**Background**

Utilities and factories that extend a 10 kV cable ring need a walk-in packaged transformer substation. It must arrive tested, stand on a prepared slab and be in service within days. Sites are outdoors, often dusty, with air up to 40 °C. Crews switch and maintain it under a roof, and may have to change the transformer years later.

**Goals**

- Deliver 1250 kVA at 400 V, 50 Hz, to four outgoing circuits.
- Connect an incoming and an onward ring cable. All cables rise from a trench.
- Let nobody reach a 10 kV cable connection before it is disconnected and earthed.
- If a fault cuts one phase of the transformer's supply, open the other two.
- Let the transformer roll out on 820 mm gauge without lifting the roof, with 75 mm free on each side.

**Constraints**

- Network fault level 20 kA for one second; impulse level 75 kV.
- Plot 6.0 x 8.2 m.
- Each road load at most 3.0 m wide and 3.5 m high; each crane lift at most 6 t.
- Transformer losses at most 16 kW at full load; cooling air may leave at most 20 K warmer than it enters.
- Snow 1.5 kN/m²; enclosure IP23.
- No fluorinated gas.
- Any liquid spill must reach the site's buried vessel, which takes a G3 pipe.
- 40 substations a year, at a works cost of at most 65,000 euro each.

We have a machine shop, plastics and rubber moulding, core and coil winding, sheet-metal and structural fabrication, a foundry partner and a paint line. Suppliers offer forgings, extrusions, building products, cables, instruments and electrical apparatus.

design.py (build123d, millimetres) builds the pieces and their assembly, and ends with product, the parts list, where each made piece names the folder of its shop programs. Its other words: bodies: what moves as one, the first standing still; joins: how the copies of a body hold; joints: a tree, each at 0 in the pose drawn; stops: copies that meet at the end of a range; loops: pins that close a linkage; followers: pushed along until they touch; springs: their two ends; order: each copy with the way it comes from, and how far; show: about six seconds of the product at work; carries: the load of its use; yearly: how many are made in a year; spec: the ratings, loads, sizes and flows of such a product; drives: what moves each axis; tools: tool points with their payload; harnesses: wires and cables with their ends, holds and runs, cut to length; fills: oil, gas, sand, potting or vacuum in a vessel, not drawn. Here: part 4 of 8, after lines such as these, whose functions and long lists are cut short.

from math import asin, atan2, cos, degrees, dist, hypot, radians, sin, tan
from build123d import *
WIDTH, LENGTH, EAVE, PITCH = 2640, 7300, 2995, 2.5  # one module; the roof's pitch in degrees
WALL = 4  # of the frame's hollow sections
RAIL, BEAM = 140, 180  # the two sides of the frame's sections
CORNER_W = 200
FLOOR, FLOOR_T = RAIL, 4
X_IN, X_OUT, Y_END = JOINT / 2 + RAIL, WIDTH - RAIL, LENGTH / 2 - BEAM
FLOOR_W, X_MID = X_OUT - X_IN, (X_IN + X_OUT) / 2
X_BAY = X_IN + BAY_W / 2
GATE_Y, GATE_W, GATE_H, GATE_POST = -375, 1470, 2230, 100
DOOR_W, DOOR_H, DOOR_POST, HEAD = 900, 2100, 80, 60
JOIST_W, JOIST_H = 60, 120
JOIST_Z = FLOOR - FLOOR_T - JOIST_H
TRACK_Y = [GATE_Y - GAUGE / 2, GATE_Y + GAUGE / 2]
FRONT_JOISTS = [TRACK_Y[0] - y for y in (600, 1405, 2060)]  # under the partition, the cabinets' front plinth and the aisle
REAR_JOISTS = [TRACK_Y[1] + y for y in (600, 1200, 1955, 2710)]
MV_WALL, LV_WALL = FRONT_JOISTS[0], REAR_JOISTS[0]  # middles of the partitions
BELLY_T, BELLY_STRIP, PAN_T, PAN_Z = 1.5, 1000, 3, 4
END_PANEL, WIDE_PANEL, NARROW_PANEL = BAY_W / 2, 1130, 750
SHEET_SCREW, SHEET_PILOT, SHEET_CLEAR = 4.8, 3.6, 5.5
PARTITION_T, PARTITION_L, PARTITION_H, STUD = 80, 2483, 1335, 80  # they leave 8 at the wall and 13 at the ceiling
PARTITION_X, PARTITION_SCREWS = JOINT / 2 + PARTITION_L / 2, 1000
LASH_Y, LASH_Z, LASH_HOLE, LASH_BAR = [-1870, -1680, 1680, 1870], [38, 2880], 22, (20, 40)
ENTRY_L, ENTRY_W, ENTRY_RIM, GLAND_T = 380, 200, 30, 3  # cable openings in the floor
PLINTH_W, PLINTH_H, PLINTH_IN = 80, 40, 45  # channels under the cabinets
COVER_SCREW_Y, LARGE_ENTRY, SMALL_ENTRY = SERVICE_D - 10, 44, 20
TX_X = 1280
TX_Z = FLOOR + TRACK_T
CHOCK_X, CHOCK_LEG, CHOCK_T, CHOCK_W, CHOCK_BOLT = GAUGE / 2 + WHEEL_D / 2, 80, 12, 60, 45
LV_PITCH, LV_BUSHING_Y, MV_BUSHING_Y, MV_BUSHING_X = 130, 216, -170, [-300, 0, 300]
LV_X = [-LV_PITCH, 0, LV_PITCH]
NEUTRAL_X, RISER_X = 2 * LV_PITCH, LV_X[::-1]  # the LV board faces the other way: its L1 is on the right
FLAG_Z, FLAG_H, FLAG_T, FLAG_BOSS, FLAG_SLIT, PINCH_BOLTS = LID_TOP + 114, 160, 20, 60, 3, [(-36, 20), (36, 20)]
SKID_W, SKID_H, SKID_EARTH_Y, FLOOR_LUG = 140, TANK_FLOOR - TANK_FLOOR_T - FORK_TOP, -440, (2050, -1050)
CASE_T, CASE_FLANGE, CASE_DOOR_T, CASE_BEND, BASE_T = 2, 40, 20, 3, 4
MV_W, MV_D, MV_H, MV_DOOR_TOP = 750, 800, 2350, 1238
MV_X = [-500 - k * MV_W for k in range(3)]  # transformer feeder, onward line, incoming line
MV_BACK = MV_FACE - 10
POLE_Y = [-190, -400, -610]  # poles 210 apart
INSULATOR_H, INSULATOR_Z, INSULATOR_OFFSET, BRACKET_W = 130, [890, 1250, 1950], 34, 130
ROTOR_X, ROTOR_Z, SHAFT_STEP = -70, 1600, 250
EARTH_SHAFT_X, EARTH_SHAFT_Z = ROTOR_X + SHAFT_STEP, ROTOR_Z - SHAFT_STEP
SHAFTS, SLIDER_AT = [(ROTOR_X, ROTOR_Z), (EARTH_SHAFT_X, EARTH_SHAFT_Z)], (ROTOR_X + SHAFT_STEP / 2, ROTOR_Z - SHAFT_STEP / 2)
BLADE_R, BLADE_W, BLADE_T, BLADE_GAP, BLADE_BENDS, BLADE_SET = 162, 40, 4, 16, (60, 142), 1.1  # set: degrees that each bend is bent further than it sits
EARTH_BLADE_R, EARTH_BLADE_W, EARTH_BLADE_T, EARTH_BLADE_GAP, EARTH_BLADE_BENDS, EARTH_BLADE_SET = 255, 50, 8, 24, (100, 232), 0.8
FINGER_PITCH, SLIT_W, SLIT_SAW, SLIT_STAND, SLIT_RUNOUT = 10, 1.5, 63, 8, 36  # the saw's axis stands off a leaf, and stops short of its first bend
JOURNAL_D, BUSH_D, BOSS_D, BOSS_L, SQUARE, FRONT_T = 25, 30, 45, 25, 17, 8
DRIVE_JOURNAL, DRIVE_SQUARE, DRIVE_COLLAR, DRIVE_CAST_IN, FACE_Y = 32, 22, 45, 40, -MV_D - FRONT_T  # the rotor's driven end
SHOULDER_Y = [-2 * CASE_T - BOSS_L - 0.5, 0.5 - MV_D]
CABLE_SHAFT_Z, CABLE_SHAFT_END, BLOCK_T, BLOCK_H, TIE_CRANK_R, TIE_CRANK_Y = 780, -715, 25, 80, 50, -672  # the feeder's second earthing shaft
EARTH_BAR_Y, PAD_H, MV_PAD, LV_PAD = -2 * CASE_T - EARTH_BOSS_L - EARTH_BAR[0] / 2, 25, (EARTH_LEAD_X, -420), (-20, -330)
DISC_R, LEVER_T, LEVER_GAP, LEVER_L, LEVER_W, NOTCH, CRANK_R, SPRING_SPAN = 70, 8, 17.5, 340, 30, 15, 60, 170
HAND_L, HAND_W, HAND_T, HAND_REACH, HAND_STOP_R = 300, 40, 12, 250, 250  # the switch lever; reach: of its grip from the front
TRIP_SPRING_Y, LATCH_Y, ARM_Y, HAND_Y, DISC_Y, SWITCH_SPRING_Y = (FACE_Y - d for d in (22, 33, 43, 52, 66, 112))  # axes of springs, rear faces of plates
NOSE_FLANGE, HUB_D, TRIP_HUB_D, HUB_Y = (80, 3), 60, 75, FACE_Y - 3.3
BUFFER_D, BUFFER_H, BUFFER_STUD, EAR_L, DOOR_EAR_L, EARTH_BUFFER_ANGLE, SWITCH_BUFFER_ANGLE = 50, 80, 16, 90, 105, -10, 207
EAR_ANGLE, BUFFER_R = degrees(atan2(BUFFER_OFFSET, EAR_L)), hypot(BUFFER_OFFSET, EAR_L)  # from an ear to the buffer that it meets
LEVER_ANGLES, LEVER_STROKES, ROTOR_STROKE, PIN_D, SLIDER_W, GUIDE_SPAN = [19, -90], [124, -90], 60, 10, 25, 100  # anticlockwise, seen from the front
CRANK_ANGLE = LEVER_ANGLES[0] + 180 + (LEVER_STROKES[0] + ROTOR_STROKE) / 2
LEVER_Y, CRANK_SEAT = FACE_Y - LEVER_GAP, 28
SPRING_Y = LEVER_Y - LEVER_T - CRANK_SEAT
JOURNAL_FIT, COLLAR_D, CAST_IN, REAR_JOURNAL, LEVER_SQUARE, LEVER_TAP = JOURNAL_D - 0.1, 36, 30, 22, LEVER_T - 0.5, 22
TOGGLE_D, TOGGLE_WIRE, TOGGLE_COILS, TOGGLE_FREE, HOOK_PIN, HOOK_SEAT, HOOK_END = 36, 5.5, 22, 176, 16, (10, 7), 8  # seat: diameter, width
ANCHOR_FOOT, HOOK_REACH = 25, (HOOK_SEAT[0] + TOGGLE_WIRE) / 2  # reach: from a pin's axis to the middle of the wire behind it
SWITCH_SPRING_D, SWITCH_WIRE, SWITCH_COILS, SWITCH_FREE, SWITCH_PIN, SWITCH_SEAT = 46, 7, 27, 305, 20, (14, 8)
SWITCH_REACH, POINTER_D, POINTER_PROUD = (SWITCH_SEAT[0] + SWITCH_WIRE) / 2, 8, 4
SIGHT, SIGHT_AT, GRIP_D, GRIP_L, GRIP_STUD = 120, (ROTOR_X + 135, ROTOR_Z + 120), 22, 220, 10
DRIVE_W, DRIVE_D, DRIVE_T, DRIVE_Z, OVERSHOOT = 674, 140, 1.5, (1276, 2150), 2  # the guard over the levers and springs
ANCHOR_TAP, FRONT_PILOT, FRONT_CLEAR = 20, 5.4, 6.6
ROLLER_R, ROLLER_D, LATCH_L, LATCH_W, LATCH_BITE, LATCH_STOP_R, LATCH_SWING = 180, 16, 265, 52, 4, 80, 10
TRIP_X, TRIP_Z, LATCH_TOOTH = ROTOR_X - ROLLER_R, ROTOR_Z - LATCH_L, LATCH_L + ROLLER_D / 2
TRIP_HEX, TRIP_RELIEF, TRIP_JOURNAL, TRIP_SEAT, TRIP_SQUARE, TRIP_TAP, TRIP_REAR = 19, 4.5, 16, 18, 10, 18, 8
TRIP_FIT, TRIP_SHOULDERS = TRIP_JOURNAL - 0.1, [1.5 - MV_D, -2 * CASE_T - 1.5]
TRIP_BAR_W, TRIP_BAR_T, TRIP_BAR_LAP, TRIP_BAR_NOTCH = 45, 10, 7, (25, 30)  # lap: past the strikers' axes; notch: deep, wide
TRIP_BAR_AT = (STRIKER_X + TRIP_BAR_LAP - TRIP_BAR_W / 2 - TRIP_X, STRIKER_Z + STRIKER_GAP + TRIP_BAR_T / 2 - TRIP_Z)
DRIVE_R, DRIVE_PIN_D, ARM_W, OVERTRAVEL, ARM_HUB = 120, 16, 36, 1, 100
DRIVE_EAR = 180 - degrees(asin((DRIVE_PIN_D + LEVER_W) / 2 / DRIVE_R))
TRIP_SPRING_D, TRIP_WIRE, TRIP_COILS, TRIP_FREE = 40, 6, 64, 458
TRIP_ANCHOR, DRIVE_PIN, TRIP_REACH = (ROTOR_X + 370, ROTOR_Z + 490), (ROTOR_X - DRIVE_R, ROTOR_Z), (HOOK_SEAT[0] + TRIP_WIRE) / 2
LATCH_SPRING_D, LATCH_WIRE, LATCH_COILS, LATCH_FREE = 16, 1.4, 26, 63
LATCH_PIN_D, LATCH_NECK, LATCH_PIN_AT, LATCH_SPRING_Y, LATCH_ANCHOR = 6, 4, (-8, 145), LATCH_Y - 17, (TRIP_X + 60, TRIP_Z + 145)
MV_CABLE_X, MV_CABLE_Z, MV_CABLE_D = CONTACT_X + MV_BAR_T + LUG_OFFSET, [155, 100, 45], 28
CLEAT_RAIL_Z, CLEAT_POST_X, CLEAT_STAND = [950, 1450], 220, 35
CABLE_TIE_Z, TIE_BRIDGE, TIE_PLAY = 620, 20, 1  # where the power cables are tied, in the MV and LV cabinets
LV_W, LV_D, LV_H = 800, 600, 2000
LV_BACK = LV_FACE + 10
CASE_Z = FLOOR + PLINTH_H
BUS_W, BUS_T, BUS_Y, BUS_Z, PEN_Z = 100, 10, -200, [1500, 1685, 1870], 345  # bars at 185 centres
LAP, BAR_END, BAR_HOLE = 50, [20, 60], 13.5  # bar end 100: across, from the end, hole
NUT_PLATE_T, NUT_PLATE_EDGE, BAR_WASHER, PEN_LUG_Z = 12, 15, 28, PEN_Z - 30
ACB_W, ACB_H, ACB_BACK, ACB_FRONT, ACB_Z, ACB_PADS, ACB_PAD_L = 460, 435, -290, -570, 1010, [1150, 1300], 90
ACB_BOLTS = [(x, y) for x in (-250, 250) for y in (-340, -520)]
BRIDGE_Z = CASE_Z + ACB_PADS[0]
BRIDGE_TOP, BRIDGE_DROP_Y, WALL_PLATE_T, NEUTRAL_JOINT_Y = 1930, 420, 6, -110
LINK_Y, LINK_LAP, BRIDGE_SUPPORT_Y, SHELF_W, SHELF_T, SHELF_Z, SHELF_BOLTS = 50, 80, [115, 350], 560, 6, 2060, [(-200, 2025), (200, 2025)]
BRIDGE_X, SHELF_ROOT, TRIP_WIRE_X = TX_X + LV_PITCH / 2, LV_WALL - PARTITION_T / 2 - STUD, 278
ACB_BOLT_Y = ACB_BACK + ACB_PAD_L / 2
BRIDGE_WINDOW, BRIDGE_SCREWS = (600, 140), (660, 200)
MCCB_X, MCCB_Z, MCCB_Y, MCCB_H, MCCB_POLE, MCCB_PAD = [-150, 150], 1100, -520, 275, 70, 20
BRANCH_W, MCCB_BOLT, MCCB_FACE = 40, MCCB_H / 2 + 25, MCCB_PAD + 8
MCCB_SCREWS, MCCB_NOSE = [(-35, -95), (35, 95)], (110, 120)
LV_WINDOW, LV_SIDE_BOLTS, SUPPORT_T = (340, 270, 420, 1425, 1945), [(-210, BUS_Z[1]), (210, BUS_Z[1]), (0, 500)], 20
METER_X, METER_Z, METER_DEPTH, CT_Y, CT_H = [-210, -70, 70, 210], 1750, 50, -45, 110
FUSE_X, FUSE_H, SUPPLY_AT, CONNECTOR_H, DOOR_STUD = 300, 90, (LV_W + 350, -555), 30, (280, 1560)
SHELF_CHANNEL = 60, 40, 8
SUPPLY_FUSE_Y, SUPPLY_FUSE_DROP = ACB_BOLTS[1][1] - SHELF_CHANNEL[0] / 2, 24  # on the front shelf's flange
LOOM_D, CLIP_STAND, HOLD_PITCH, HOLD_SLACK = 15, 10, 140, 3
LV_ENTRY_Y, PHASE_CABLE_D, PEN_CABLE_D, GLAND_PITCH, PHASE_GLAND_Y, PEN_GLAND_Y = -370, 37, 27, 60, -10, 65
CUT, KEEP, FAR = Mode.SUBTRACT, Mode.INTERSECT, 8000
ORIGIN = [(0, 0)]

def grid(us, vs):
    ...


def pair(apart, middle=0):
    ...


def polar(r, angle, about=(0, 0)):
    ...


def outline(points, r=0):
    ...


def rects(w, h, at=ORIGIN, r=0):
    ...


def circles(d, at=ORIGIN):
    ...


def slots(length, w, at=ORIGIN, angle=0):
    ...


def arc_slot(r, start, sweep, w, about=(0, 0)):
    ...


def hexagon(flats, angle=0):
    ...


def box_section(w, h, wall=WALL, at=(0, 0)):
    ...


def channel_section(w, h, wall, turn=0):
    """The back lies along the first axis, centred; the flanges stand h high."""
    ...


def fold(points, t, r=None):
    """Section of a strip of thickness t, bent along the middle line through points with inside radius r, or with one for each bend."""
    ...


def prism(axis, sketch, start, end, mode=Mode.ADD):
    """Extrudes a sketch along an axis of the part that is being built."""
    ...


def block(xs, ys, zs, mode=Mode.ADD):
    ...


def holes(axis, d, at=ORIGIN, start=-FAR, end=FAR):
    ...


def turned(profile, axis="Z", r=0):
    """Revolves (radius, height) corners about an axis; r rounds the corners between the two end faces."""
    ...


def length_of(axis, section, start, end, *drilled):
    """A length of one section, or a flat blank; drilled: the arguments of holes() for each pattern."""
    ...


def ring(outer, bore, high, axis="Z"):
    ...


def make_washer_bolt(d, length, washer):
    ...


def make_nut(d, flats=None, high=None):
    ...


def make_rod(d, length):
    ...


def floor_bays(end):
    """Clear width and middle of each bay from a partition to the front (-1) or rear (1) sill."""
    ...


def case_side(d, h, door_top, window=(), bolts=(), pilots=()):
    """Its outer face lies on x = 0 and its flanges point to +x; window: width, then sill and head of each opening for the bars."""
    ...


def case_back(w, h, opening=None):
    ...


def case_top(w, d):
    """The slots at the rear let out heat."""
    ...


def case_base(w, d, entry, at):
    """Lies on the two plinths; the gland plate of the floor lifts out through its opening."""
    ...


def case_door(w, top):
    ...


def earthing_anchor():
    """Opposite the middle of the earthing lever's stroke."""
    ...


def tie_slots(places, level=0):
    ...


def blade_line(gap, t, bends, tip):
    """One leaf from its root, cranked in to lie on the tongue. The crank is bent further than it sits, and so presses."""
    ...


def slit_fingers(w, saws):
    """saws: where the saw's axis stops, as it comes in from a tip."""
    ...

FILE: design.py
def make_rotor():
    """Epoxy, cast round the blades and the two journals."""
    rear, front = SHOULDER_Y[0] - 5, SHOULDER_Y[1] + 5
    pole = [(26, 78), (42, 72), (42, 68), (26, 62), (26, 38), (42, 24)]
    swell = [(r, y + dy) for y in POLE_Y for r, dy in pole + [(r, -dy) for r, dy in reversed(pole)]]
    with BuildPart() as p:
        turned([(0, rear), (26, rear), *swell, (26, front + 75), (35, front + 55), (35, front), (0, front)], "Y")
        prism("Z", rects(BLADE_W, BLADE_T, [(0, y) for pole in POLE_Y for y in pair(BLADE_GAP + BLADE_T, pole)]), -BLADE_R, BLADE_R, CUT)
        prism("Y", rects(SQUARE, SQUARE), rear - CAST_IN, rear, CUT)
        prism("Y", rects(DRIVE_SQUARE, DRIVE_SQUARE), front, front + DRIVE_CAST_IN, CUT)
    return p.part


def rear_journal():
    prism("Y", circles(JOURNAL_FIT), SHOULDER_Y[0], SHOULDER_Y[0] + REAR_JOURNAL)


def front_journal(d, square, seat, t):
    """With the square for a plate t thick, whose rear face lies at seat."""
    end = seat - t + 0.5
    prism("Y", circles(d - 0.1), seat, SHOULDER_Y[1])
    prism("Y", rects(square, square), end, seat)
    holes("Y", 10, start=end, end=end + LEVER_TAP)

def make_rear_journal():
    with BuildPart() as p:
        prism("Y", circles(COLLAR_D), SHOULDER_Y[0] - 5, SHOULDER_Y[0])
        prism("Y", rects(SQUARE, SQUARE), SHOULDER_Y[0] - 5 - CAST_IN, SHOULDER_Y[0])
        rear_journal()
    return p.part


def make_front_journal():
    with BuildPart() as p:
        prism("Y", circles(DRIVE_COLLAR), SHOULDER_Y[1], SHOULDER_Y[1] + 5)
        prism("Y", rects(DRIVE_SQUARE, DRIVE_SQUARE), SHOULDER_Y[1], SHOULDER_Y[1] + 5 + DRIVE_CAST_IN)
        front_journal(DRIVE_JOURNAL, DRIVE_SQUARE, DISC_Y, HAND_T)
    return p.part


def make_earthing_shaft():
    with BuildPart() as p:
        prism("Y", circles(BUSH_D), SHOULDER_Y[1], SHOULDER_Y[0])
        rear_journal()
        front_journal(JOURNAL_D, SQUARE, LEVER_Y, LEVER_T)
    return p.part


def make_cable_earthing_shaft():
    """Earths the transformer's side of the fuses."""
    with BuildPart() as p:
        prism("Y", circles(BUSH_D), CABLE_SHAFT_END, SHOULDER_Y[0])
        prism("Y", circles(JOURNAL_FIT), CABLE_SHAFT_END - REAR_JOURNAL, CABLE_SHAFT_END)
        rear_journal()
    return p.part


def make_bearing_block():
    reach = MV_W / 2 - CASE_T - EARTH_SHAFT_X
    section = rects(reach + 30, BLOCK_H, [((reach - 30) / 2, 0)])
    return length_of("Y", section, *pair(BLOCK_T), ("Y", JOURNAL_D + 0.2), ("X", 8, grid([0], pair(BLOCK_H - 30)), reach - 30, reach))


def make_tie_crank():
    return length_of("Y", circles(48) + slots(TIE_CRANK_R, 24, [(TIE_CRANK_R / 2, 0)]), -LEVER_T, 0, ("Y", BUSH_D + 0.2), ("Y", 8, [(TIE_CRANK_R, 0)]))


def make_earthing_link():
    drop = EARTH_SHAFT_Z - CABLE_SHAFT_Z
    return length_of("Y", slots(drop, 24, [(0, -drop / 2)], 90), -LEVER_T, 0, ("Y", PIN_D + 0.1, grid([0], (0, -drop))))


def make_shoulder_screw(shoulder):
    """z = 0 is the foot of its shoulder."""
    with BuildPart() as p:
        turned([(0, -FRONT_T), (4, -FRONT_T), (4, 0), (PIN_D / 2, 0), (PIN_D / 2, shoulder), (0, shoulder)])
        prism("Z", hexagon(16), shoulder, shoulder + 6)
    return p.part


def earthing_blade_saws():
    return grid(pair(EARTH_BLADE_GAP + 2 * (EARTH_BLADE_T + SLIT_STAND)), [-EARTH_BLADE_BENDS[0] - SLIT_RUNOUT])


def earthing_blade_blank():
    line = blade_line(EARTH_BLADE_GAP, EARTH_BLADE_T, EARTH_BLADE_BENDS, EARTH_BLADE_R)
    leg = [(line[0][0], 40), *((y, -z) for y, z in line)]
    return length_of("X", fold([*((-y, z) for y, z in reversed(leg)), *leg], EARTH_BLADE_T, 10), *pair(EARTH_BLADE_W), ("Y", BUSH_D + 0.25))


def make_earthing_blade():
    """A hairpin of flat bar; the shaft runs through both legs. Each finger presses with 28 N, which loads the brazed root with only 57 MPa."""
    with BuildPart() as p:
        add(earthing_blade_blank())
        slit_fingers(EARTH_BLADE_W, earthing_blade_saws())
    return p.part


def make_bearing_boss():
    return ring(BOSS_D - 0.1, JOURNAL_D, BOSS_L)


def make_switch_bearing():
    """The rotor runs in it and the switch lever's hub on its nose, both greased; z = 0 is the inside of the front."""
    with BuildPart() as p:
        prism("Z", circles(BOSS_D - 0.1), 0, -MV_D - DISC_Y - 0.5)
        prism("Z", circles(NOSE_FLANGE[0]), FRONT_T, FRONT_T + NOSE_FLANGE[1])
        holes("Z", DRIVE_JOURNAL)
    return p.part


def make_lever_hub():
    """Takes the spring's tilt, and keeps the lever 2 clear of the disc."""
    return ring(HUB_D - 0.1, BOSS_D, round(HUB_Y - DISC_Y - 0.7, 1))


def stop_slot(r, start, sweep):
    """Its ends meet a stop pin, at r from the shaft, after a turn of sweep degrees."""
    inset = degrees(0.19 / r)
    return arc_slot(r, start + inset, sweep - 2 * inset, PIN_D + 0.4)


def lever(notch, arms, bore, t, *drilled, notch_play=2):
    """A disc with arms and ears, each a length, an angle and a width; the blocking slider enters the notch."""
    with BuildSketch() as s:
        Circle(DISC_R)
        for length, angle, w in arms:
            add(slots(length, w, [polar(length / 2, angle)], angle))
        with Locations(polar(DISC_R, notch)):
            Rectangle(2 * NOTCH, SLIDER_W + notch_play, rotation=notch, mode=CUT)
        add(bore, mode=CUT)
    return length_of("Y", s.sketch, -t, 0, *drilled)


def make_switch_disc(*more):
    """Sits on the rotor's square; the slider enters it only when the blades are open."""
    ears = [(EAR_L, angle, LEVER_W) for angle in (SWITCH_BUFFER_ANGLE - EAR_ANGLE, SWITCH_BUFFER_ANGLE + EAR_ANGLE + ROTOR_STROKE)]
    return lever(ROTOR_STROKE - 45, [*ears, *more], rects(DRIVE_SQUARE + 0.1, DRIVE_SQUARE + 0.1), HAND_T, ("Y", SWITCH_PIN + 0.2, [polar(EAR_L, CRANK_ANGLE)]))


def make_feeder_disc():
    """The trip arm drives its third ear."""
    return make_switch_disc((DRIVE_R, DRIVE_EAR, LEVER_W))


def make_switch_lever(*more):
    """Turns freely round the rotor's bearing, and only carries the spring's outer end over centre; its ears are given as they stand when it is off."""
    ears = [(length, angle - LEVER_STROKES[0], LEVER_W) for length, angle in ((EAR_L, SWITCH_BUFFER_ANGLE - EAR_ANGLE), *more)]
    pin = "Y", SWITCH_PIN + 0.2, [polar(HAND_L, LEVER_ANGLES[0])]
    return lever(-45 - LEVER_STROKES[0], [(HAND_L, LEVER_ANGLES[0], HAND_W), *ears], circles(HUB_D), HAND_T, pin, notch_play=4)


def make_feeder_lever():
    """On its way to off, its long ear pushes the trip arm back until the latch drops in."""
    return make_switch_lever((DRIVE_R, DRIVE_EAR + OVERTRAVEL))


def make_earthing_lever():
    arms = [(LEVER_L, LEVER_ANGLES[1], HAND_W), (DOOR_EAR_L, EARTH_BUFFER_ANGLE - EAR_ANGLE, LEVER_W), (EAR_L, EARTH_BUFFER_ANGLE + 90 + EAR_ANGLE, LEVER_W)]
    return lever(135, arms, rects(SQUARE + 0.1, SQUARE + 0.1), LEVER_T, ("Y", GRIP_STUD, [polar(LEVER_L, LEVER_ANGLES[1])]))


def slider_blank():
    half, nose = (hypot(SHAFT_STEP, SHAFT_STEP) - 2 * DISC_R + NOTCH - 1) / 2, DISC_Y - HAND_T - FACE_Y + 1
    corners = [(-half, 0), (-half, nose), (25 - half, nose), (35 - half, -SLIDER_W), (half, -SLIDER_W), (half, 0)]
    return length_of("Z", outline(corners), *pair(SLIDER_W))


def make_blocking_slider():
    """Too long to clear the discs on both shafts at once; its nose bars the switch lever too. x points to the earthing lever."""
    with BuildPart() as p:
        add(slider_blank())
        prism("Y", slots(NOTCH - 0.3, PIN_D + 0.3, grid(pair(GUIDE_SPAN), [0])), -SLIDER_W, 0, CUT)
        holes("Y", GRIP_STUD)
    return p.part


def make_stop_pin():
    return length_of("Z", circles(PIN_D), -FRONT_T, FACE_Y - ARM_Y)


def make_stop_buffer():
    r = BUFFER_D / 2
    with BuildPart() as p:
        turned([(0, -FRONT_T), (BUFFER_STUD / 2, -FRONT_T), (BUFFER_STUD / 2, 0), (r, 0), (r, BUFFER_H - 2), (r - 2, BUFFER_H), (0, BUFFER_H)])
    return p.part


def hook_pin(seat, d=HOOK_PIN, groove=HOOK_SEAT, end=HOOK_END):
    """Grooved at seat for the spring's hook."""
    r, root, (low, high) = d / 2, groove[0] / 2, pair(groove[1], seat)
    with BuildPart() as p:
        turned([(0, 0), (r, 0), (r, low), (root, low), (root, high), (r, high), (r, seat + end), (0, seat + end)])
    return p.part


def make_crank_pin():
    """One more of them anchors the trip spring."""
    return hook_pin(CRANK_SEAT)


def make_lever_pin():
    """It goes on through the guard as the lever's grip."""
    with BuildPart() as p:
        add(hook_pin(HAND_Y - SWITCH_SPRING_Y, SWITCH_PIN, SWITCH_SEAT, HAND_REACH + SWITCH_SPRING_Y - FACE_Y))
        chamfer(p.edges().sort_by(Axis.Z)[-1], 3)
    return p.part


def make_pointer_pin():
    """The rotor's crank pin; its tip stands through the guard and shows where the blades are."""
    with BuildPart() as p:
        add(hook_pin(DISC_Y - SWITCH_SPRING_Y, SWITCH_PIN, SWITCH_SEAT, HOOK_END + 2))
        prism("Z", circles(POINTER_D), 0, DRIVE_D + POINTER_PROUD + DISC_Y - FACE_Y)
    return p.part


def make_anchor_pin():
    """A bolt draws it square onto the front for welding."""
    with BuildPart() as p:
        add(hook_pin(LEVER_Y + LEVER_GAP - SPRING_Y))
        prism("Z", circles(ANCHOR_FOOT), 0, ANCHOR_FOOT)
        holes("Z", 10, end=ANCHOR_TAP)
    return p.part


def toggle_length():
    """Over both pins."""
    return dist(earthing_anchor(), polar(CRANK_R, LEVER_ANGLES[1], SHAFTS[1])) + 2 * HOOK_REACH


def switch_hooks():
    return polar(HAND_L, LEVER_ANGLES[0], SHAFTS[0]), polar(EAR_L, CRANK_ANGLE, SHAFTS[0])


def loop_spring(d, wire, length):
    """A loop at each end; its length runs between the middles of their wires."""
    loop = (d - wire) / 2
    eye = loop + (1.3 * loop * wire) ** 0.5
    with BuildPart() as p:
        prism("Z", circles(d), eye, length - eye)
        holes("Z", d - 2 * wire)
        with Locations(*(Pos(0, 0, z) * Rot(90, 0, 0) for z in (loop, length - loop))):
            Torus(loop, wire / 2)
        block(pair(2 * d), pair(2 * d), (0, length), KEEP)
    return p.part


def make_toggle_spring():
    return loop_spring(TOGGLE_D, TOGGLE_WIRE, toggle_length())


def make_switch_spring():
    """Holds the rotor on its buffer until the lever has carried it over centre, at 1620 N; it then throws the rotor with 55 to 71 Nm, against 34 Nm of the blades' grip and the journal."""
    return loop_spring(SWITCH_SPRING_D, SWITCH_WIRE, dist(*switch_hooks()) + 2 * SWITCH_REACH)


def make_grip():
    r = GRIP_D / 2
    with BuildPart() as p:
        turned([(0, -LEVER_T), (GRIP_STUD / 2, -LEVER_T), (GRIP_STUD / 2, 0), (r, 0), (r, GRIP_L - 4), (r - 4, GRIP_L), (0, GRIP_L)])
    return p.part


def angle_section(leg=50, t=8):
    """One leg lies on the first axis, centred, and the other points away behind it."""
    a = leg / 2
    return outline([(-a, 0), (-a, -t), (a - t, -t), (a - t, -leg), (a, -leg), (a, 0)])


def make_cleat_rail():
    cleats = grid([TX_X + x - PARTITION_X for x in MV_BUSHING_X], [0])
    return length_of("X", angle_section().rotate(Axis.Z, -90), *pair(PARTITION_L - 2 * STUD), ("Y", 10, cleats))


def make_cleat_post():
    return length_of("Z", angle_section(), 0, PLINTH_H + MV_CABLE_Z[0] + 40, ("Y", 10, grid([0], [PLINTH_H + z for z in MV_CABLE_Z])))


def make_cable_cleat():
    with BuildPart() as p:
        prism("Z", rects(52, CLEAT_STAND + 26, [(0, CLEAT_STAND / 2 + 13)], 10), *pair(40))
        holes("Z", MV_CABLE_D, [(0, CLEAT_STAND)])
        prism("Y", circles(10), -10, 0)
    return p.part


# ---------------------------------------------------------------- fuse trip of the transformer feeder, all
def make_trip_bar():
    """Lies over the three strikers; the earthing blades pass through its notches."""
    (deep, wide), middle = TRIP_BAR_NOTCH, POLE_Y[1] + INSULATOR_OFFSET
    with BuildPart() as p:
        prism("Z", rects(TRIP_BAR_W, POLE_Y[0] - POLE_Y[2] + 30, [(0, middle)], 3), *pair(TRIP_BAR_T))
        prism("Z", rects(2 * deep, wide, grid([TRIP_BAR_W / 2], POLE_Y[:2]), 6), *pair(TRIP_BAR_T), CUT)
    return p.part


def finger_socket():
    """The corners of the hexagon that the trip shaft passes through."""
    return [polar((TRIP_HEX + 0.1) / 2 / cos(radians(30)), angle) for angle in range(30, 360, 60)]


def make_trip_finger():
    """Carries the trip bar between two poles, and insulates it from the shaft."""
    (x, z), hub = TRIP_BAR_AT, 32
    with BuildPart() as p:
        prism("Y", outline([(-hub, 0), (x - 47, z - 16), (x + 39, z - 16), (x + 39, z + 16), (x - 10, z + 16), (0, hub)], 12), *pair(TRIP_BAR_T))
        prism("Y", slots(TRIP_BAR_W, TRIP_BAR_T + 0.1, [TRIP_BAR_AT]), *pair(TRIP_BAR_T), CUT)
        prism("Y", outline(finger_socket()), *pair(TRIP_BAR_T), CUT)
        holes("Y", TRIP_RELIEF, finger_socket())
    return p.part


def make_trip_bush():
    bore, seat = TRIP_JOURNAL / 2, TRIP_SEAT / 2 + 0.04
    with BuildPart() as p:
        turned([(bore, -1), (12, -1), (12, 0), (seat, 0), (seat, 5), (bore, 5)])
    return p.part


def make_trip_shaft():
    end = LATCH_Y - LEVER_SQUARE
    with BuildPart() as p:
        prism("Y", hexagon(TRIP_HEX, 30), *TRIP_SHOULDERS)
        prism("Y", circles(TRIP_FIT), LATCH_Y, TRIP_SHOULDERS[1] + TRIP_REAR)
        prism("Y", rects(TRIP_SQUARE, TRIP_SQUARE), end, LATCH_Y)
        holes("Y", 6, start=end, end=end + TRIP_TAP)
    return p.part


def make_trip_latch(stock=0):
    """The tooth holds the roller square to the shaft; the ramp over it lets the roller back in. stock: left on the tooth for grinding."""
    w, throat, tooth = LATCH_W / 2, -ROLLER_D / 2 - 2, LATCH_TOOTH - stock
    corners = [(w, 0), (w, LATCH_STOP_R + 15), (throat, LATCH_L - 25), (throat, tooth), (LATCH_BITE, tooth), (LATCH_BITE, LATCH_TOOTH + 3),
               (throat - 2, LATCH_TOOTH + 30), (-w, LATCH_TOOTH + 17), (-w, 0)]
    with BuildSketch() as s:
        Circle(w)
        add(outline(corners))
        add(circles(5, [(throat, LATCH_TOOTH)]), mode=CUT)
        add(stop_slot(LATCH_STOP_R, 90 - LATCH_SWING, LATCH_SWING), mode=CUT)
        Rectangle(TRIP_SQUARE + 0.1, TRIP_SQUARE + 0.1, mode=CUT)
    return length_of("Y", s.sketch, -LEVER_T, 0, ("Y", LATCH_PIN_D, [LATCH_PIN_AT]))


def latch_spring_pin(d, foot):
    r, neck, (low, high) = d / 2, LATCH_NECK / 2, pair(2, foot - LATCH_SPRING_Y)
    with BuildPart() as p:
        turned([(0, 0), (r, 0), (r, low), (neck, low), (neck, high), (r, high), (r, high + 2), (0, high + 2)])
    return p.part


def make_latch_pin():
    return latch_spring_pin(LATCH_PIN_D + 0.04, LATCH_Y)


def make_latch_anchor():
    return latch_spring_pin(PIN_D, -MV_D)


def latch_hooks():
    """The two pins of the latch spring, and how far behind the axis of each its wire lies."""
    pins = LATCH_ANCHOR, (TRIP_X + LATCH_PIN_AT[0], TRIP_Z + LATCH_PIN_AT[1])
    return pins, [(LATCH_NECK + LATCH_WIRE) / 2] * 2


def latch_spring_length():
    pins, reaches = latch_hooks()
    return dist(*pins) + sum(reaches)


def make_latch_spring():
    return loop_spring(LATCH_SPRING_D, LATCH_WIRE, latch_spring_length())


def make_trip_hub():
    """Runs greased on the lever's hub; the trip spring pulls between its two ends."""
    return ring(TRIP_HUB_D - 0.1, HUB_D, round(HUB_Y - HAND_Y - 0.7, 1))


def make_trip_arm():
    with BuildSketch() as s:
        Circle(ARM_HUB / 2)
        add(slots(ROLLER_R, ARM_W, [(-ROLLER_R / 2, 0)]))
    return length_of("Y", s.sketch, -LEVER_T, 0, ("Y", TRIP_HUB_D), ("Y", DRIVE_PIN_D + 0.1, [(-DRIVE_R, 0)]), ("Y", 6, [(-ROLLER_R, 0)]))


def make_drive_pin():
    """Runs through the arm: the spring hangs on it behind, and in front it bears on the ears of the feeder's disc and lever."""
    return hook_pin(TRIP_SPRING_Y - DISC_Y + HAND_T)


def make_latch_roller():
    with BuildPart() as p:
        turned([(0, -LEVER_T), (3, -LEVER_T), (3, 0), (6, 0), (6, 0.6), (ROLLER_D / 2, 0.6), (ROLLER_D / 2, 11.6), (6, 11.6), (6, 12), (0, 12)])
    return p.part


def trip_length():
    return dist(TRIP_ANCHOR, DRIVE_PIN) + 2 * TRIP_REACH


def make_trip_spring():
    """1320 N when latched: 112 Nm against 74 Nm of the switch spring, the blades' grip and all bearings, and still 83 against 64 Nm with the blades open."""
    return loop_spring(TRIP_SPRING_D, TRIP_WIRE, trip_length())


# ---------------------------------------------------------------- LV board, all
def make_lv_side():
    return case_side(LV_D, LV_H, LV_H, LV_WINDOW, LV_SIDE_BOLTS)


def make_lv_back():
    return case_back(LV_W, LV_H)


def make_lv_incomer_back():
    return case_back(LV_W, LV_H, rects(*BRIDGE_WINDOW, [(-LV_PITCH / 2, ACB_PADS[0])], 10))


def make_lv_top():
    return case_top(LV_W, LV_D)


def make_lv_supply_top():
    with BuildPart() as p:
        add(make_lv_top())
        holes("Z", SMALL_ENTRY, [(SUPPLY_AT[0] - LV_W, SUPPLY_AT[1] + LV_D / 2)])
    return p.part


def make_lv_base():
    return case_base(LV_W, LV_D, (ENTRY_L, ENTRY_W), (0, LV_ENTRY_Y))


def make_lv_end_side():
    return case_side(LV_D, LV_H, LV_H, bolts=LV_SIDE_BOLTS[:2])


def lv_door():
    case_door(LV_W, LV_H)
    prism("Y", slots(100, 8, grid(range(-240, 241, 30), [160]), 90), 0, CASE_T, CUT)


def make_lv_feeder_door():
    """The breakers' noses and toggles stand through it: they are switched with the door locked."""
    with BuildPart() as p:
        lv_door()
        prism("Y", rects(MCCB_NOSE[0] + 6, MCCB_NOSE[1] + 6, grid(MCCB_X, [MCCB_Z]), 4), 0, CASE_T, CUT)
    return p.part


def make_lv_incomer_door():
    with BuildPart() as p:
        lv_door()
        prism("Y", rects(316, 336, [(0, ACB_Z + ACB_H / 2)], 4), 0, CASE_T, CUT)
        prism("Y", rects(92, 92, grid(METER_X, [METER_Z])), 0, CASE_T, CUT)  # cutout 92
        holes("Y", 6, [DOOR_STUD])
    return p.part


def make_panel_meter():  # meter 96
    with BuildPart() as p:
        prism("Y", rects(96, 96, r=2), -6, 0)
        prism("Y", rects(84, 84), -6, -4, CUT)
        prism("Y", rects(91.6, 91.6), 0, METER_DEPTH - 6)
        prism("Y", rects(40, 14), 0, METER_DEPTH)
        for side in (-1, 1):
            prism("Z", outline([(side * 45, CASE_T), (side * 46.5, CASE_T), (side * 45, 7)]), *pair(12, side * 34))
    return p.part


def make_breaker_shelf():
    return length_of("X", channel_section(*SHELF_CHANNEL, 180), *pair(LV_W - 2 * CASE_T),
                     ("Z", 10, grid([x for x, _ in ACB_BOLTS[::2]], [0])), ("Y", 8, [(FUSE_X, -SUPPLY_FUSE_DROP)], -FAR, 0))


def make_main_breaker():
    """Fixed three-pole air circuit breaker with level rear terminals; z = 0 under its feet."""
    with BuildPart() as p:
        block(pair(ACB_W), (ACB_FRONT, ACB_BACK), (0, ACB_H))
        block(pair(ACB_W + 80), (ACB_FRONT + 20, ACB_BACK - 20), (0, 5))
        prism("Y", rects(300, 320, [(0, ACB_H / 2)], 8), -LV_D - 24, ACB_FRONT)
        prism("Y", circles(30, grid((10, 60), [260])), -LV_D - 28, ACB_FRONT)
        prism("Y", rects(70, 220, [(-90, ACB_H / 2)], 3), -LV_D - 27, ACB_FRONT)
        prism("Y", rects(20, 230, [(120, ACB_H / 2)], 3), -LV_D - 30, ACB_FRONT)
        prism("Z", rects(100, 8, grid(LV_X, range(ACB_BACK - 150, ACB_BACK - 20, 20))), ACB_H - 6, ACB_H, CUT)
        for z in ACB_PADS:
            prism("Y", rects(BUS_W, FLAG_T, grid(LV_X, [z - ACB_Z])), ACB_BACK, ACB_BACK + ACB_PAD_L)
        holes("Z", BAR_HOLE, pad_bolts())
        holes("Z", 11, ACB_BOLTS)
    return p.part


def pad_bolts():
    return [(x, ACB_BOLT_Y) for pole in LV_X for x in pair(LAP, pole)]


def make_current_transformer():
    with BuildPart() as p:
        prism("Y", rects(128, CT_H, r=12), *pair(50))
        block(pair(36), pair(24), (0, CT_H / 2 + 12))
        prism("Y", rects(BUS_W + 1, FLAG_T + 2 * BUS_T), *pair(50), CUT)
    return p.part


def bent_bar(line, w, *drilled):
    return length_of("X", fold(line, BUS_T, 12), *pair(w), *drilled)


def bridge_bar(side, joint):
    """From a flexible link to a joint that far inside the incomer; side 1 lies above link and terminal, -1 under them."""
    s, link = side * (FLAG_T + BUS_T) / 2, LINK_Y - LV_BACK
    top, drop = BRIDGE_TOP - BRIDGE_Z + s, BRIDGE_DROP_Y - LV_BACK + s
    line = [(link - LINK_LAP / 2, top), (drop, top), (drop, s), (joint + 35, s)]
    return bent_bar(line, BUS_W, ("Z", BAR_HOLE, grid(pair(LAP), [link, joint])))


def make_flexible_link():
    """Copper foils, press-welded solid at both ends. It is bolted on once the transformer stands, and keeps misfit, heat growth and hum off the bushing."""
    y, top = LV_BUSHING_Y - FLAG_T, BRIDGE_TOP - TX_Z
    line = [(y, FLAG_Z + FLAG_H - sum(BAR_END)), (y, top), (LINK_Y + LINK_LAP / 2 - GATE_Y, top)]
    return length_of("X", fold(line, FLAG_T, 70), *pair(BUS_W), ("Y", BAR_HOLE, flag_bolts(0)), ("Z", BAR_HOLE, grid(pair(LAP), [LINK_Y - GATE_Y])))


def flag_bolts(x):
    return grid(pair(LAP, x), [FLAG_Z + FLAG_H - z for z in BAR_END])


def bridge_slots(z=0, play=0.6):
    levels = pair(FLAG_T + BUS_T, z)
    return slots(BUS_W, BUS_T + play, [(x - LV_PITCH / 2, level) for x, level in [*grid(LV_X, levels), (NEUTRAL_X, levels[1])]])


def make_bridge_support():
    """Hangs the bars from the shelf."""
    low, high = BRIDGE_TOP - 60, SHELF_Z - 12
    with BuildPart() as p:
        prism("Y", rects(SHELF_W, high - low, [(0, (low + high) / 2)], 8), *pair(SUPPORT_T))
        prism("Y", bridge_slots(BRIDGE_TOP), *pair(SUPPORT_T), CUT)
        holes("Y", 11, SHELF_BOLTS)
    return p.part


def make_bridge_spacer():
    """Ties the phases together against the 9.4 kN/m of a short circuit."""
    return length_of("Y", rects(SHELF_W, 120, r=8) - bridge_slots(play=0.3), *pair(SUPPORT_T))


def make_bridge_shelf():
    front, rear = BRIDGE_SUPPORT_Y[0] + (SUPPORT_T + SHELF_T) / 2, SHELF_ROOT - SHELF_T / 2
    line = [(front, SHELF_Z - 60), (front, SHELF_Z), (rear, SHELF_Z), (rear, SHELF_Z - 70)]
    return length_of("X", fold(line, SHELF_T, 8), *pair(SHELF_W), ("Y", 10, SHELF_BOLTS, *pair(2 * SHELF_T, front)))


def make_bridge_beam():
    return length_of("X", box_section(STUD, STUD, 3), *pair(PARTITION_L - 2 * STUD))


def make_upper_bridge_bar():
    return bridge_bar(1, -ACB_BOLT_Y)


def make_lower_bridge_bar():
    return bridge_bar(-1, -ACB_BOLT_Y)


def make_neutral_bridge_bar():
    return bridge_bar(1, -NEUTRAL_JOINT_Y)


def make_wall_plate():
    """Carries the bars through the partition."""
    with BuildPart() as p:
        prism("Y", rects(BRIDGE_SCREWS[0] + 40, BRIDGE_SCREWS[1] + 40, r=8), -WALL_PLATE_T, 0)
        prism("Y", bridge_slots(), -WALL_PLATE_T, 0, CUT)
        holes("Y", 7.5, [(TRIP_WIRE_X, 0)])
        holes("Y", SHEET_CLEAR, grid(*map(pair, BRIDGE_SCREWS)))
    return p.part


def lap_holes(x, z):
    return grid(pair(LAP, x), pair(LAP, z))


def nut_plate(across, along=0):
    """Tapped M12; it spreads the bolts' pressure over a lap of bars."""
    at = grid(pair(across), pair(along) if along else [0])
    return length_of("Z", rects(across + 2 * NUT_PLATE_EDGE, along + 2 * NUT_PLATE_EDGE), 0, NUT_PLATE_T, ("Z", 12, at))


def make_lap_plate():
    return nut_plate(LAP, LAP)


def make_flag_plate():
    return nut_plate(LAP, BAR_END[1] - BAR_END[0])


def make_pad_plate():
    return nut_plate(LAP)


def make_branch_plate():
    return nut_plate(MCCB_X[1] - MCCB_X[0])


def riser(z):
    """From the main breaker's upper terminal, behind the lower busbars, to the one at z."""
    start, clear, lap = ACB_PADS[1] + (FLAG_T + BUS_T) / 2, BUS_Y + 60, BUS_Y + BUS_T
    line = [(ACB_BOLT_Y - 35, start), (clear, start), (clear, z - 120), (lap, z - 70), (lap, z + BUS_W / 2)]
    return bent_bar(line, BUS_W, ("Z", BAR_HOLE, grid(pair(LAP), [ACB_BOLT_Y])), ("Y", BAR_HOLE, lap_holes(0, z)))


def make_short_riser():
    return riser(BUS_Z[0])


def make_middle_riser():
    return riser(BUS_Z[1])


def make_long_riser():
    return riser(BUS_Z[2])


def make_neutral_dropper():
    start, lap = ACB_PADS[0] + (FLAG_T - BUS_T) / 2, BUS_Y + BUS_T
    line = [(NEUTRAL_JOINT_Y + 35, start), (lap, start), (lap, PEN_Z - BUS_W / 2)]
    return bent_bar(line, BUS_W, ("Z", BAR_HOLE, grid(pair(LAP), [NEUTRAL_JOINT_Y])), ("Y", BAR_HOLE, lap_holes(0, PEN_Z)))


def feeder_xs():
    return [x + dx for x in (-LV_W, LV_W) for dx in MCCB_X]


def branch_xs(phase):
    return [x + (phase - 1) * MCCB_POLE for x in feeder_xs()]


def busbar(bolts, *tapped):
    return length_of("X", rects(BUS_T, BUS_W), *pair(3 * LV_W - 2 * CASE_T - SUPPORT_T), ("Y", BAR_HOLE, bolts), *tapped)


def make_lower_busbar():
    return busbar(lap_holes(RISER_X[0], 0) + grid(branch_xs(0), [0]))


def make_middle_busbar():
    return busbar(lap_holes(RISER_X[1], 0) + grid(branch_xs(1), [0]))


def make_upper_busbar():
    return busbar(lap_holes(RISER_X[2], 0) + grid(branch_xs(2), [0]), ("Y", 8, [(FUSE_X, 0)]))


def make_pen_bar():
    return busbar(lap_holes(-NEUTRAL_X, 0) + grid(pair(2 * LV_W), [0]) + grid(feeder_xs(), [PEN_LUG_Z - PEN_Z]))


def make_pen_bracket():
    """Bonds the neutral to the earthed cabinet, and is the nut plate for the lugs of the outgoing cables."""
    rear, front, (left, right), lugs = -2 * CASE_T, BUS_Y + (BUS_T + NUT_PLATE_T) / 2, pair(2 * MCCB_X[1] + 100), PEN_LUG_Z - PEN_Z
    section = fold([(left, rear), (left, front), (right, front), (right, rear)], NUT_PLATE_T, 18)
    return length_of("Z", section, lugs - NUT_PLATE_EDGE, NUT_PLATE_EDGE, ("Y", 12, ORIGIN + grid(MCCB_X, [lugs])))


def make_bar_fuse():
    with BuildPart() as p:
        prism("Y", rects(32, FUSE_H, r=4), -40, 0)
        prism("Y", rects(26, FUSE_H - 20, r=4), -65, -40)
        prism("Y", circles(8), 0, BUS_T)
    return p.part


def make_supply_connector():
    r = SMALL_ENTRY / 2 - 0.1
    with BuildPart() as p:
        turned([(0, -CONNECTOR_H), (r - 1, -CONNECTOR_H), (r, -8), (r + 0.6, -CASE_T), (r, -CASE_T), (r, 0), (14, 0), (14, 20), (9, CONNECTOR_H), (0, CONNECTOR_H)])
    return p.part


def make_door_stud():
    """Its knurled collar is pressed into the door."""
    with BuildPart() as p:
        add(make_rod(6, 15))
        prism("Z", circles(6.08), -CASE_T, 0)
        prism("Z", circles(9.4), 0, 1.2)
    return p.part


def make_loom_clip():
    with BuildPart() as p:
        block(pair(28), (-CLIP_STAND, 2 - CLIP_STAND), pair(28))
        prism("Z", circles(LOOM_D + 4), *pair(12))
        holes("Z", LOOM_D)
    return p.part


def make_busbar_support():
    with BuildPart() as p:
        prism("X", rects(460, 560, [(0, BUS_Z[1])], 10), *pair(SUPPORT_T))
        prism("X", slots(BUS_W, BUS_T + 0.6, grid([BUS_Y + LV_D / 2], BUS_Z), 90), *pair(SUPPORT_T), CUT)
        holes("X", 8, LV_SIDE_BOLTS[:2])
    return p.part


def branch(z):
    """From the busbar at z, in front of the lower ones, to a feeder breaker."""
    lap, drop, bolt = BUS_Y - BUS_T, MCCB_Y - MCCB_FACE - BUS_T / 2, MCCB_Z + MCCB_BOLT
    line = [(lap, z + 30), (lap, z - 90), (drop, z - 90), (drop, bolt - 20)]
    return bent_bar(line, BRANCH_W, ("Y", BAR_HOLE, [(0, z), (0, bolt)]))


def make_short_branch():
    return branch(BUS_Z[0])


def make_middle_branch():
    return branch(BUS_Z[1])


def make_long_branch():
    return branch(BUS_Z[2])


def feeder_screws():
    return [(x + dx, z) for x in MCCB_X for dx, z in MCCB_SCREWS]

def make_mounting_plate():
    """Carries two breakers; it is open behind their lower terminals, and their cables are tied to its foot."""
    t, ties = 5, CABLE_TIE_Z - MCCB_Z
    with BuildPart() as p:
        prism("X", fold([(35, ties - 45), (t / 2, ties - 45), (t / 2, 120), (35, 120)], t), *pair(LV_W - 2 * CASE_T))
        prism("Y", rects(3 * MCCB_POLE + 30, 160, grid(MCCB_X, [-MCCB_BOLT - 35]), 10), 0, t, CUT)
        prism("Y", tie_slots([x + k * MCCB_POLE for x, k in grid(MCCB_X, (-1, 0, 1))], ties), 0, t, CUT)
        holes("Y", 6, feeder_screws())
    return p.part


def make_feeder_breaker():
    """Moulded-case breaker; its back lies on y = 0. The captive steel nuts of its terminals and the bolts of the lower ones come with it, and are drawn as one with it"""
    poles, bolt, nut = [-MCCB_POLE, 0, MCCB_POLE], make_washer_bolt(12, 25, BAR_WASHER), make_nut(12)
    with BuildPart() as p:
        prism("Y", rects(3 * MCCB_POLE, MCCB_H, r=4), -95, 0)
        prism("Y", rects(*MCCB_NOSE, r=4), -103, -95)
        prism("Y", rects(BRANCH_W, 2 * MCCB_BOLT + 36, grid(poles, [0])), -MCCB_FACE, -MCCB_PAD)
        prism("Y", rects(30.4, 70), -103, -85, CUT)
        holes("Y", 13, grid(poles, [MCCB_BOLT]))  # lug M12
        with Locations(*(Pos(x, -MCCB_FACE, -MCCB_BOLT) * Rot(90, 0, 0) for x in poles)):
            add(bolt)
        with Locations(*(Pos(x, -MCCB_PAD, z) * Rot(-90, 0, 0) for x, z in grid(poles, pair(2 * MCCB_BOLT)))):
            add(nut)
        holes("Y", 6.6, MCCB_SCREWS)
        holes("Y", 20, MCCB_SCREWS, end=-10)
    return p.part


def make_feeder_toggle():
    return length_of("Y", rects(30, 20, [(0, 20)], 3), -140, -85)


# ---------------------------------------------------------------- places, joins and order of assembly
AT, BODIES, JOINS, JOINTS, STOPS, SPRINGS, GROUPS, FOLLOWERS, LOOPS = {}, {"building": []}, [], [], [], [], [], [], []
UP, DOWN, RIGHT, LEFT, BACK, FRONT = (Vector(v) for v in ((0, 0, 1), (0, 0, -1), (1, 0, 0), (-1, 0, 0), (0, 1, 0), (0, -1, 0)))
HALF_TURN = Rot(0, 0, 180)


def facing(point, way):
    return Location(Plane(origin=point, z_dir=way))


def axis_of(way):
    return [abs(round(c)) for c in way].index(1)


def join(kind, copies, others):
    JOINS.extend([a, b, kind] for a in copies for b in others)


class Unit:
    """A sub-assembly: where it stands, the body that it moves with, and the steps that build it."""

    def __init__(self, at=Location(), body=None, steps=None):
        self.at, self.body, self.steps = at, body, [] if steps is None else steps

    def on(self, place=Location(), body=None):
        """The same steps, measured from another place."""
        return Unit(self.at * place, body or self.body, self.steps)

    def aside(self, place=Location(), body=None):
        """A group that is built on the bench."""
        return Unit(self.at * place, body or self.body)

    def point(self, *p):
        return [round(v, 3) for v in (self.at * Pos(*p)).position]

    def way(self, v):
        return [round(c, 5) for c in (self.at * Pos(*v)).position - self.at.position]

    def step(self, names, way, **words):
        """way: from its place to outside, one move or a list of moves."""
        if isinstance(way, list):
            words["path"] = [self.way(v) for v in way]
        elif way is not None:
            words.update({"from": self.way(way.normalized()), "travel": round(way.length)})
        self.steps.append({"put": list(names), **words})

    def place(self, piece, *places, **joins):
        known = AT.setdefault(piece, [])
        names = [f"{piece}-{len(known) + k + 1}" for k in range(len(places))]
        known.extend(self.at * p for p in places)
        if self.body:
            BODIES.setdefault(self.body, []).extend(names)
        for kind, others in joins.items():
            join(kind, names, others)
        return names

    def put(self, piece, *places, way=UP * 300, **joins):
        names = self.place(piece, *(places or [Location()]), **joins)
        self.step(names, way)
        return names

    def screw(self, piece, way, level, at, travel=60, then=()):
        """Screws or nuts that bear on one level; at: their places on the other two axes; then: the rest of their way out."""
        k = axis_of(way)
        return self.put(piece, *(facing((*p[:k], level, *p[k:]), way) for p in at), way=[way * travel, *then] if then else way * travel)

    def fit(self, name, group, way, **words):
        GROUPS.append(name)
        name = f"{name} {GROUPS.count(name)}"
        self.steps.append({"group": name, "steps": group.steps})
        self.step(["@" + name], way, **words)

    def joint(self, name, kind, on, at, axis, span=None, stops=(), **words):
        JOINTS.append({"name": name, "type": kind, "on": on, "moves": name, "at": self.point(*at), "axis": self.way(axis), **({"range": span} if span else {}), **words})
        STOPS.extend({"joint": name, "at": end, "between": between} for end, between in stops)


def side_wall(side, y=0):
    """On the outer face of a long wall: x to the right as seen from outside, y inward."""
    return Pos(side * WIDTH, y, 0) * Rot(0, 0, 90 * side)


def end_wall(end, x=0):
    return Pos(x, end * LENGTH / 2, 0) * Rot(0, 0, 90 + 90 * end)


def wall_runs(side):
    """The bays round a module: place, kind, and each panel with its width."""
    runs = [(end_wall(end, side * X_BAY), "End", {"Left ribbed panel": END_PANEL, "Right ribbed panel": END_PANEL}) for end in (-1, 1)]
    if side > 0:
        return runs + [(side_wall(1, WIDE_PANEL - Y_END), "Front", {"Front plaque panel": WIDE_PANEL, "Beacon panel": WIDE_PANEL}),
                       (side_wall(1, Y_END - WIDE_PANEL - NARROW_PANEL / 2), "Rear", {"Narrow panel": NARROW_PANEL, "Middle panel": WIDE_PANEL, "Rear plaque panel": WIDE_PANEL})]
    y = (DOOR_W + WIDE_PANEL + NARROW_PANEL) / 2 + DOOR_POST
    return runs + [(side_wall(-1, at), "Short", {"Narrow panel": NARROW_PANEL, "Wide panel": WIDE_PANEL}) for at in (-y, y)]


PARTITIONS = [(MV_WALL, 1), (LV_WALL, -1)]  # the way to the transformer room
STUD_X = pair(PARTITION_L - STUD, PARTITION_X)


def weld_long_beam(u, piece, place, lash_z, **joins):
    bench = u.aside(place)
    beam = bench.put(piece, **joins)
    bench.put("Lashing bar", Pos((RAIL - LASH_BAR[0]) / 2 - WALL, 0, lash_z - place.position.Z), way=BACK * LENGTH, weld=beam)
    u.fit("long beam", bench, UP * 300)
    return beam


def weld_base(u, side):
    turn, gate_side, f = Rot(0, 0, 90 - 90 * side), side > 0, {}
    f["side sill"] = weld_long_beam(u, "Side sill", turn * Pos(WIDTH - RAIL / 2, 0, RAIL / 2), LASH_Z[0])
    joists = {}
    for y in FRONT_JOISTS + TRACK_Y + REAR_JOISTS:
        piece, shift = ("Track bearer", 0) if gate_side and y in TRACK_Y else ("Joist", -JOIST_W / 2)
        joists[y] = u.put(piece, Pos(side * X_MID, y + shift, JOIST_Z + JOIST_H / 2), weld=f["side sill"])
    f["joint sill"] = u.put("Joint sill", turn * Pos(X_IN - RAIL / 2, 0, RAIL / 2), weld=sum(joists.values(), []))
    sills = f["side sill"] + f["joint sill"]
    for end in (-1, 1):
        y = end * (Y_END + BEAM / 2)
        f["corner", end] = u.put("Corner post", Pos(side * (WIDTH - CORNER_W / 2), y, 0) * turn, weld=f["side sill"])
        hand = "Right" if side * end < 0 else "Left"
        f["joint post", end] = u.put(f"{hand} joint post", Pos(side * (X_IN - RAIL / 2), y, 0) * turn, weld=f["joint sill"])
        f["end sill", end] = u.put("End sill", Pos(side * X_BAY, y, RAIL / 2), weld=f["corner", end] + f["joint post", end])
    rooms = list(zip(("Front", "Drain", "LV") if gate_side else ("MV", "Middle", "Rear"), (-Y_END, MV_WALL, LV_WALL), (MV_WALL, LV_WALL, Y_END)))
    if gate_side:
        for room, y0, y1 in rooms:
            piece, z = ("Oil pan", PAN_Z) if room == "Drain" else (f"{room} belly sheet", JOIST_Z - BELLY_T)
            u.put(piece, Pos(X_MID, (y0 + y1) / 2, z), way=DOWN * 300, weld=sills)
        u.put("Pan outlet", Pos(X_MID, GATE_Y, PAN_Z), weld=["Oil pan-1"])
    else:
        outer = u.put("MV belly sheet", Pos(-X_MID, 0, JOIST_Z - BELLY_T), way=DOWN * 300, weld=f["side sill"] + joists[MV_WALL] + joists[LV_WALL])
        u.put("Joint belly sheet", Pos(-X_IN - BELLY_STRIP / 2, 0, JOIST_Z - BELLY_T), way=DOWN * 300, weld=f["joint sill"] + outer)
    for end, first, aisle in ((-1, "Wide" if gate_side else "MV", "Front"), (1, "LV" if gate_side else "Narrow", "Rear")):
        for k, (_, y) in enumerate(floor_bays(end)):
            u.put(f"{aisle if k else first} floor wool", Pos(side * X_MID, y, JOIST_Z))
    for room, y0, y1 in rooms:
        f[room] = u.put(f"{room} floor", Pos(side * X_MID, (y0 + y1) / 2, FLOOR - FLOOR_T), weld=[joists[y][0] for y in joists if y0 <= y <= y1])
    if gate_side:
        f["tracks"] = u.put("Track", *(Pos(TX_X, y, FLOOR) for y in TRACK_Y), weld=f["Drain"])
        for y, track in zip(TRACK_Y, f["tracks"]):
            u.put("Wheel stop", Pos(TX_X - CHOCK_X, y, TX_Z) * HALF_TURN, weld=[track])
        u.put("Earth lug", Pos(*FLOOR_LUG, FLOOR) * Rot(0, 0, 90), weld=f["Drain"])
        u.put("LV plinth", *(Pos(TX_X, y, CASE_Z) for y in pair(LV_D - 2 * PLINTH_IN, LV_BACK + LV_D / 2)), weld=f["LV"])
        u.put("Earth pad", LV_PLACE * Pos(*LV_PAD, -PLINTH_H), weld=f["LV"])
    else:
        u.put("MV plinth", *(Pos(MV_X[1], y, CASE_Z) for y in pair(MV_D - 2 * PLINTH_IN, MV_BACK - MV_D / 2)), weld=f["MV"])
        u.put("Earth pad", Pos(MV_X[0] + MV_PAD[0], MV_BACK + MV_PAD[1], FLOOR), weld=f["MV"])
    return f
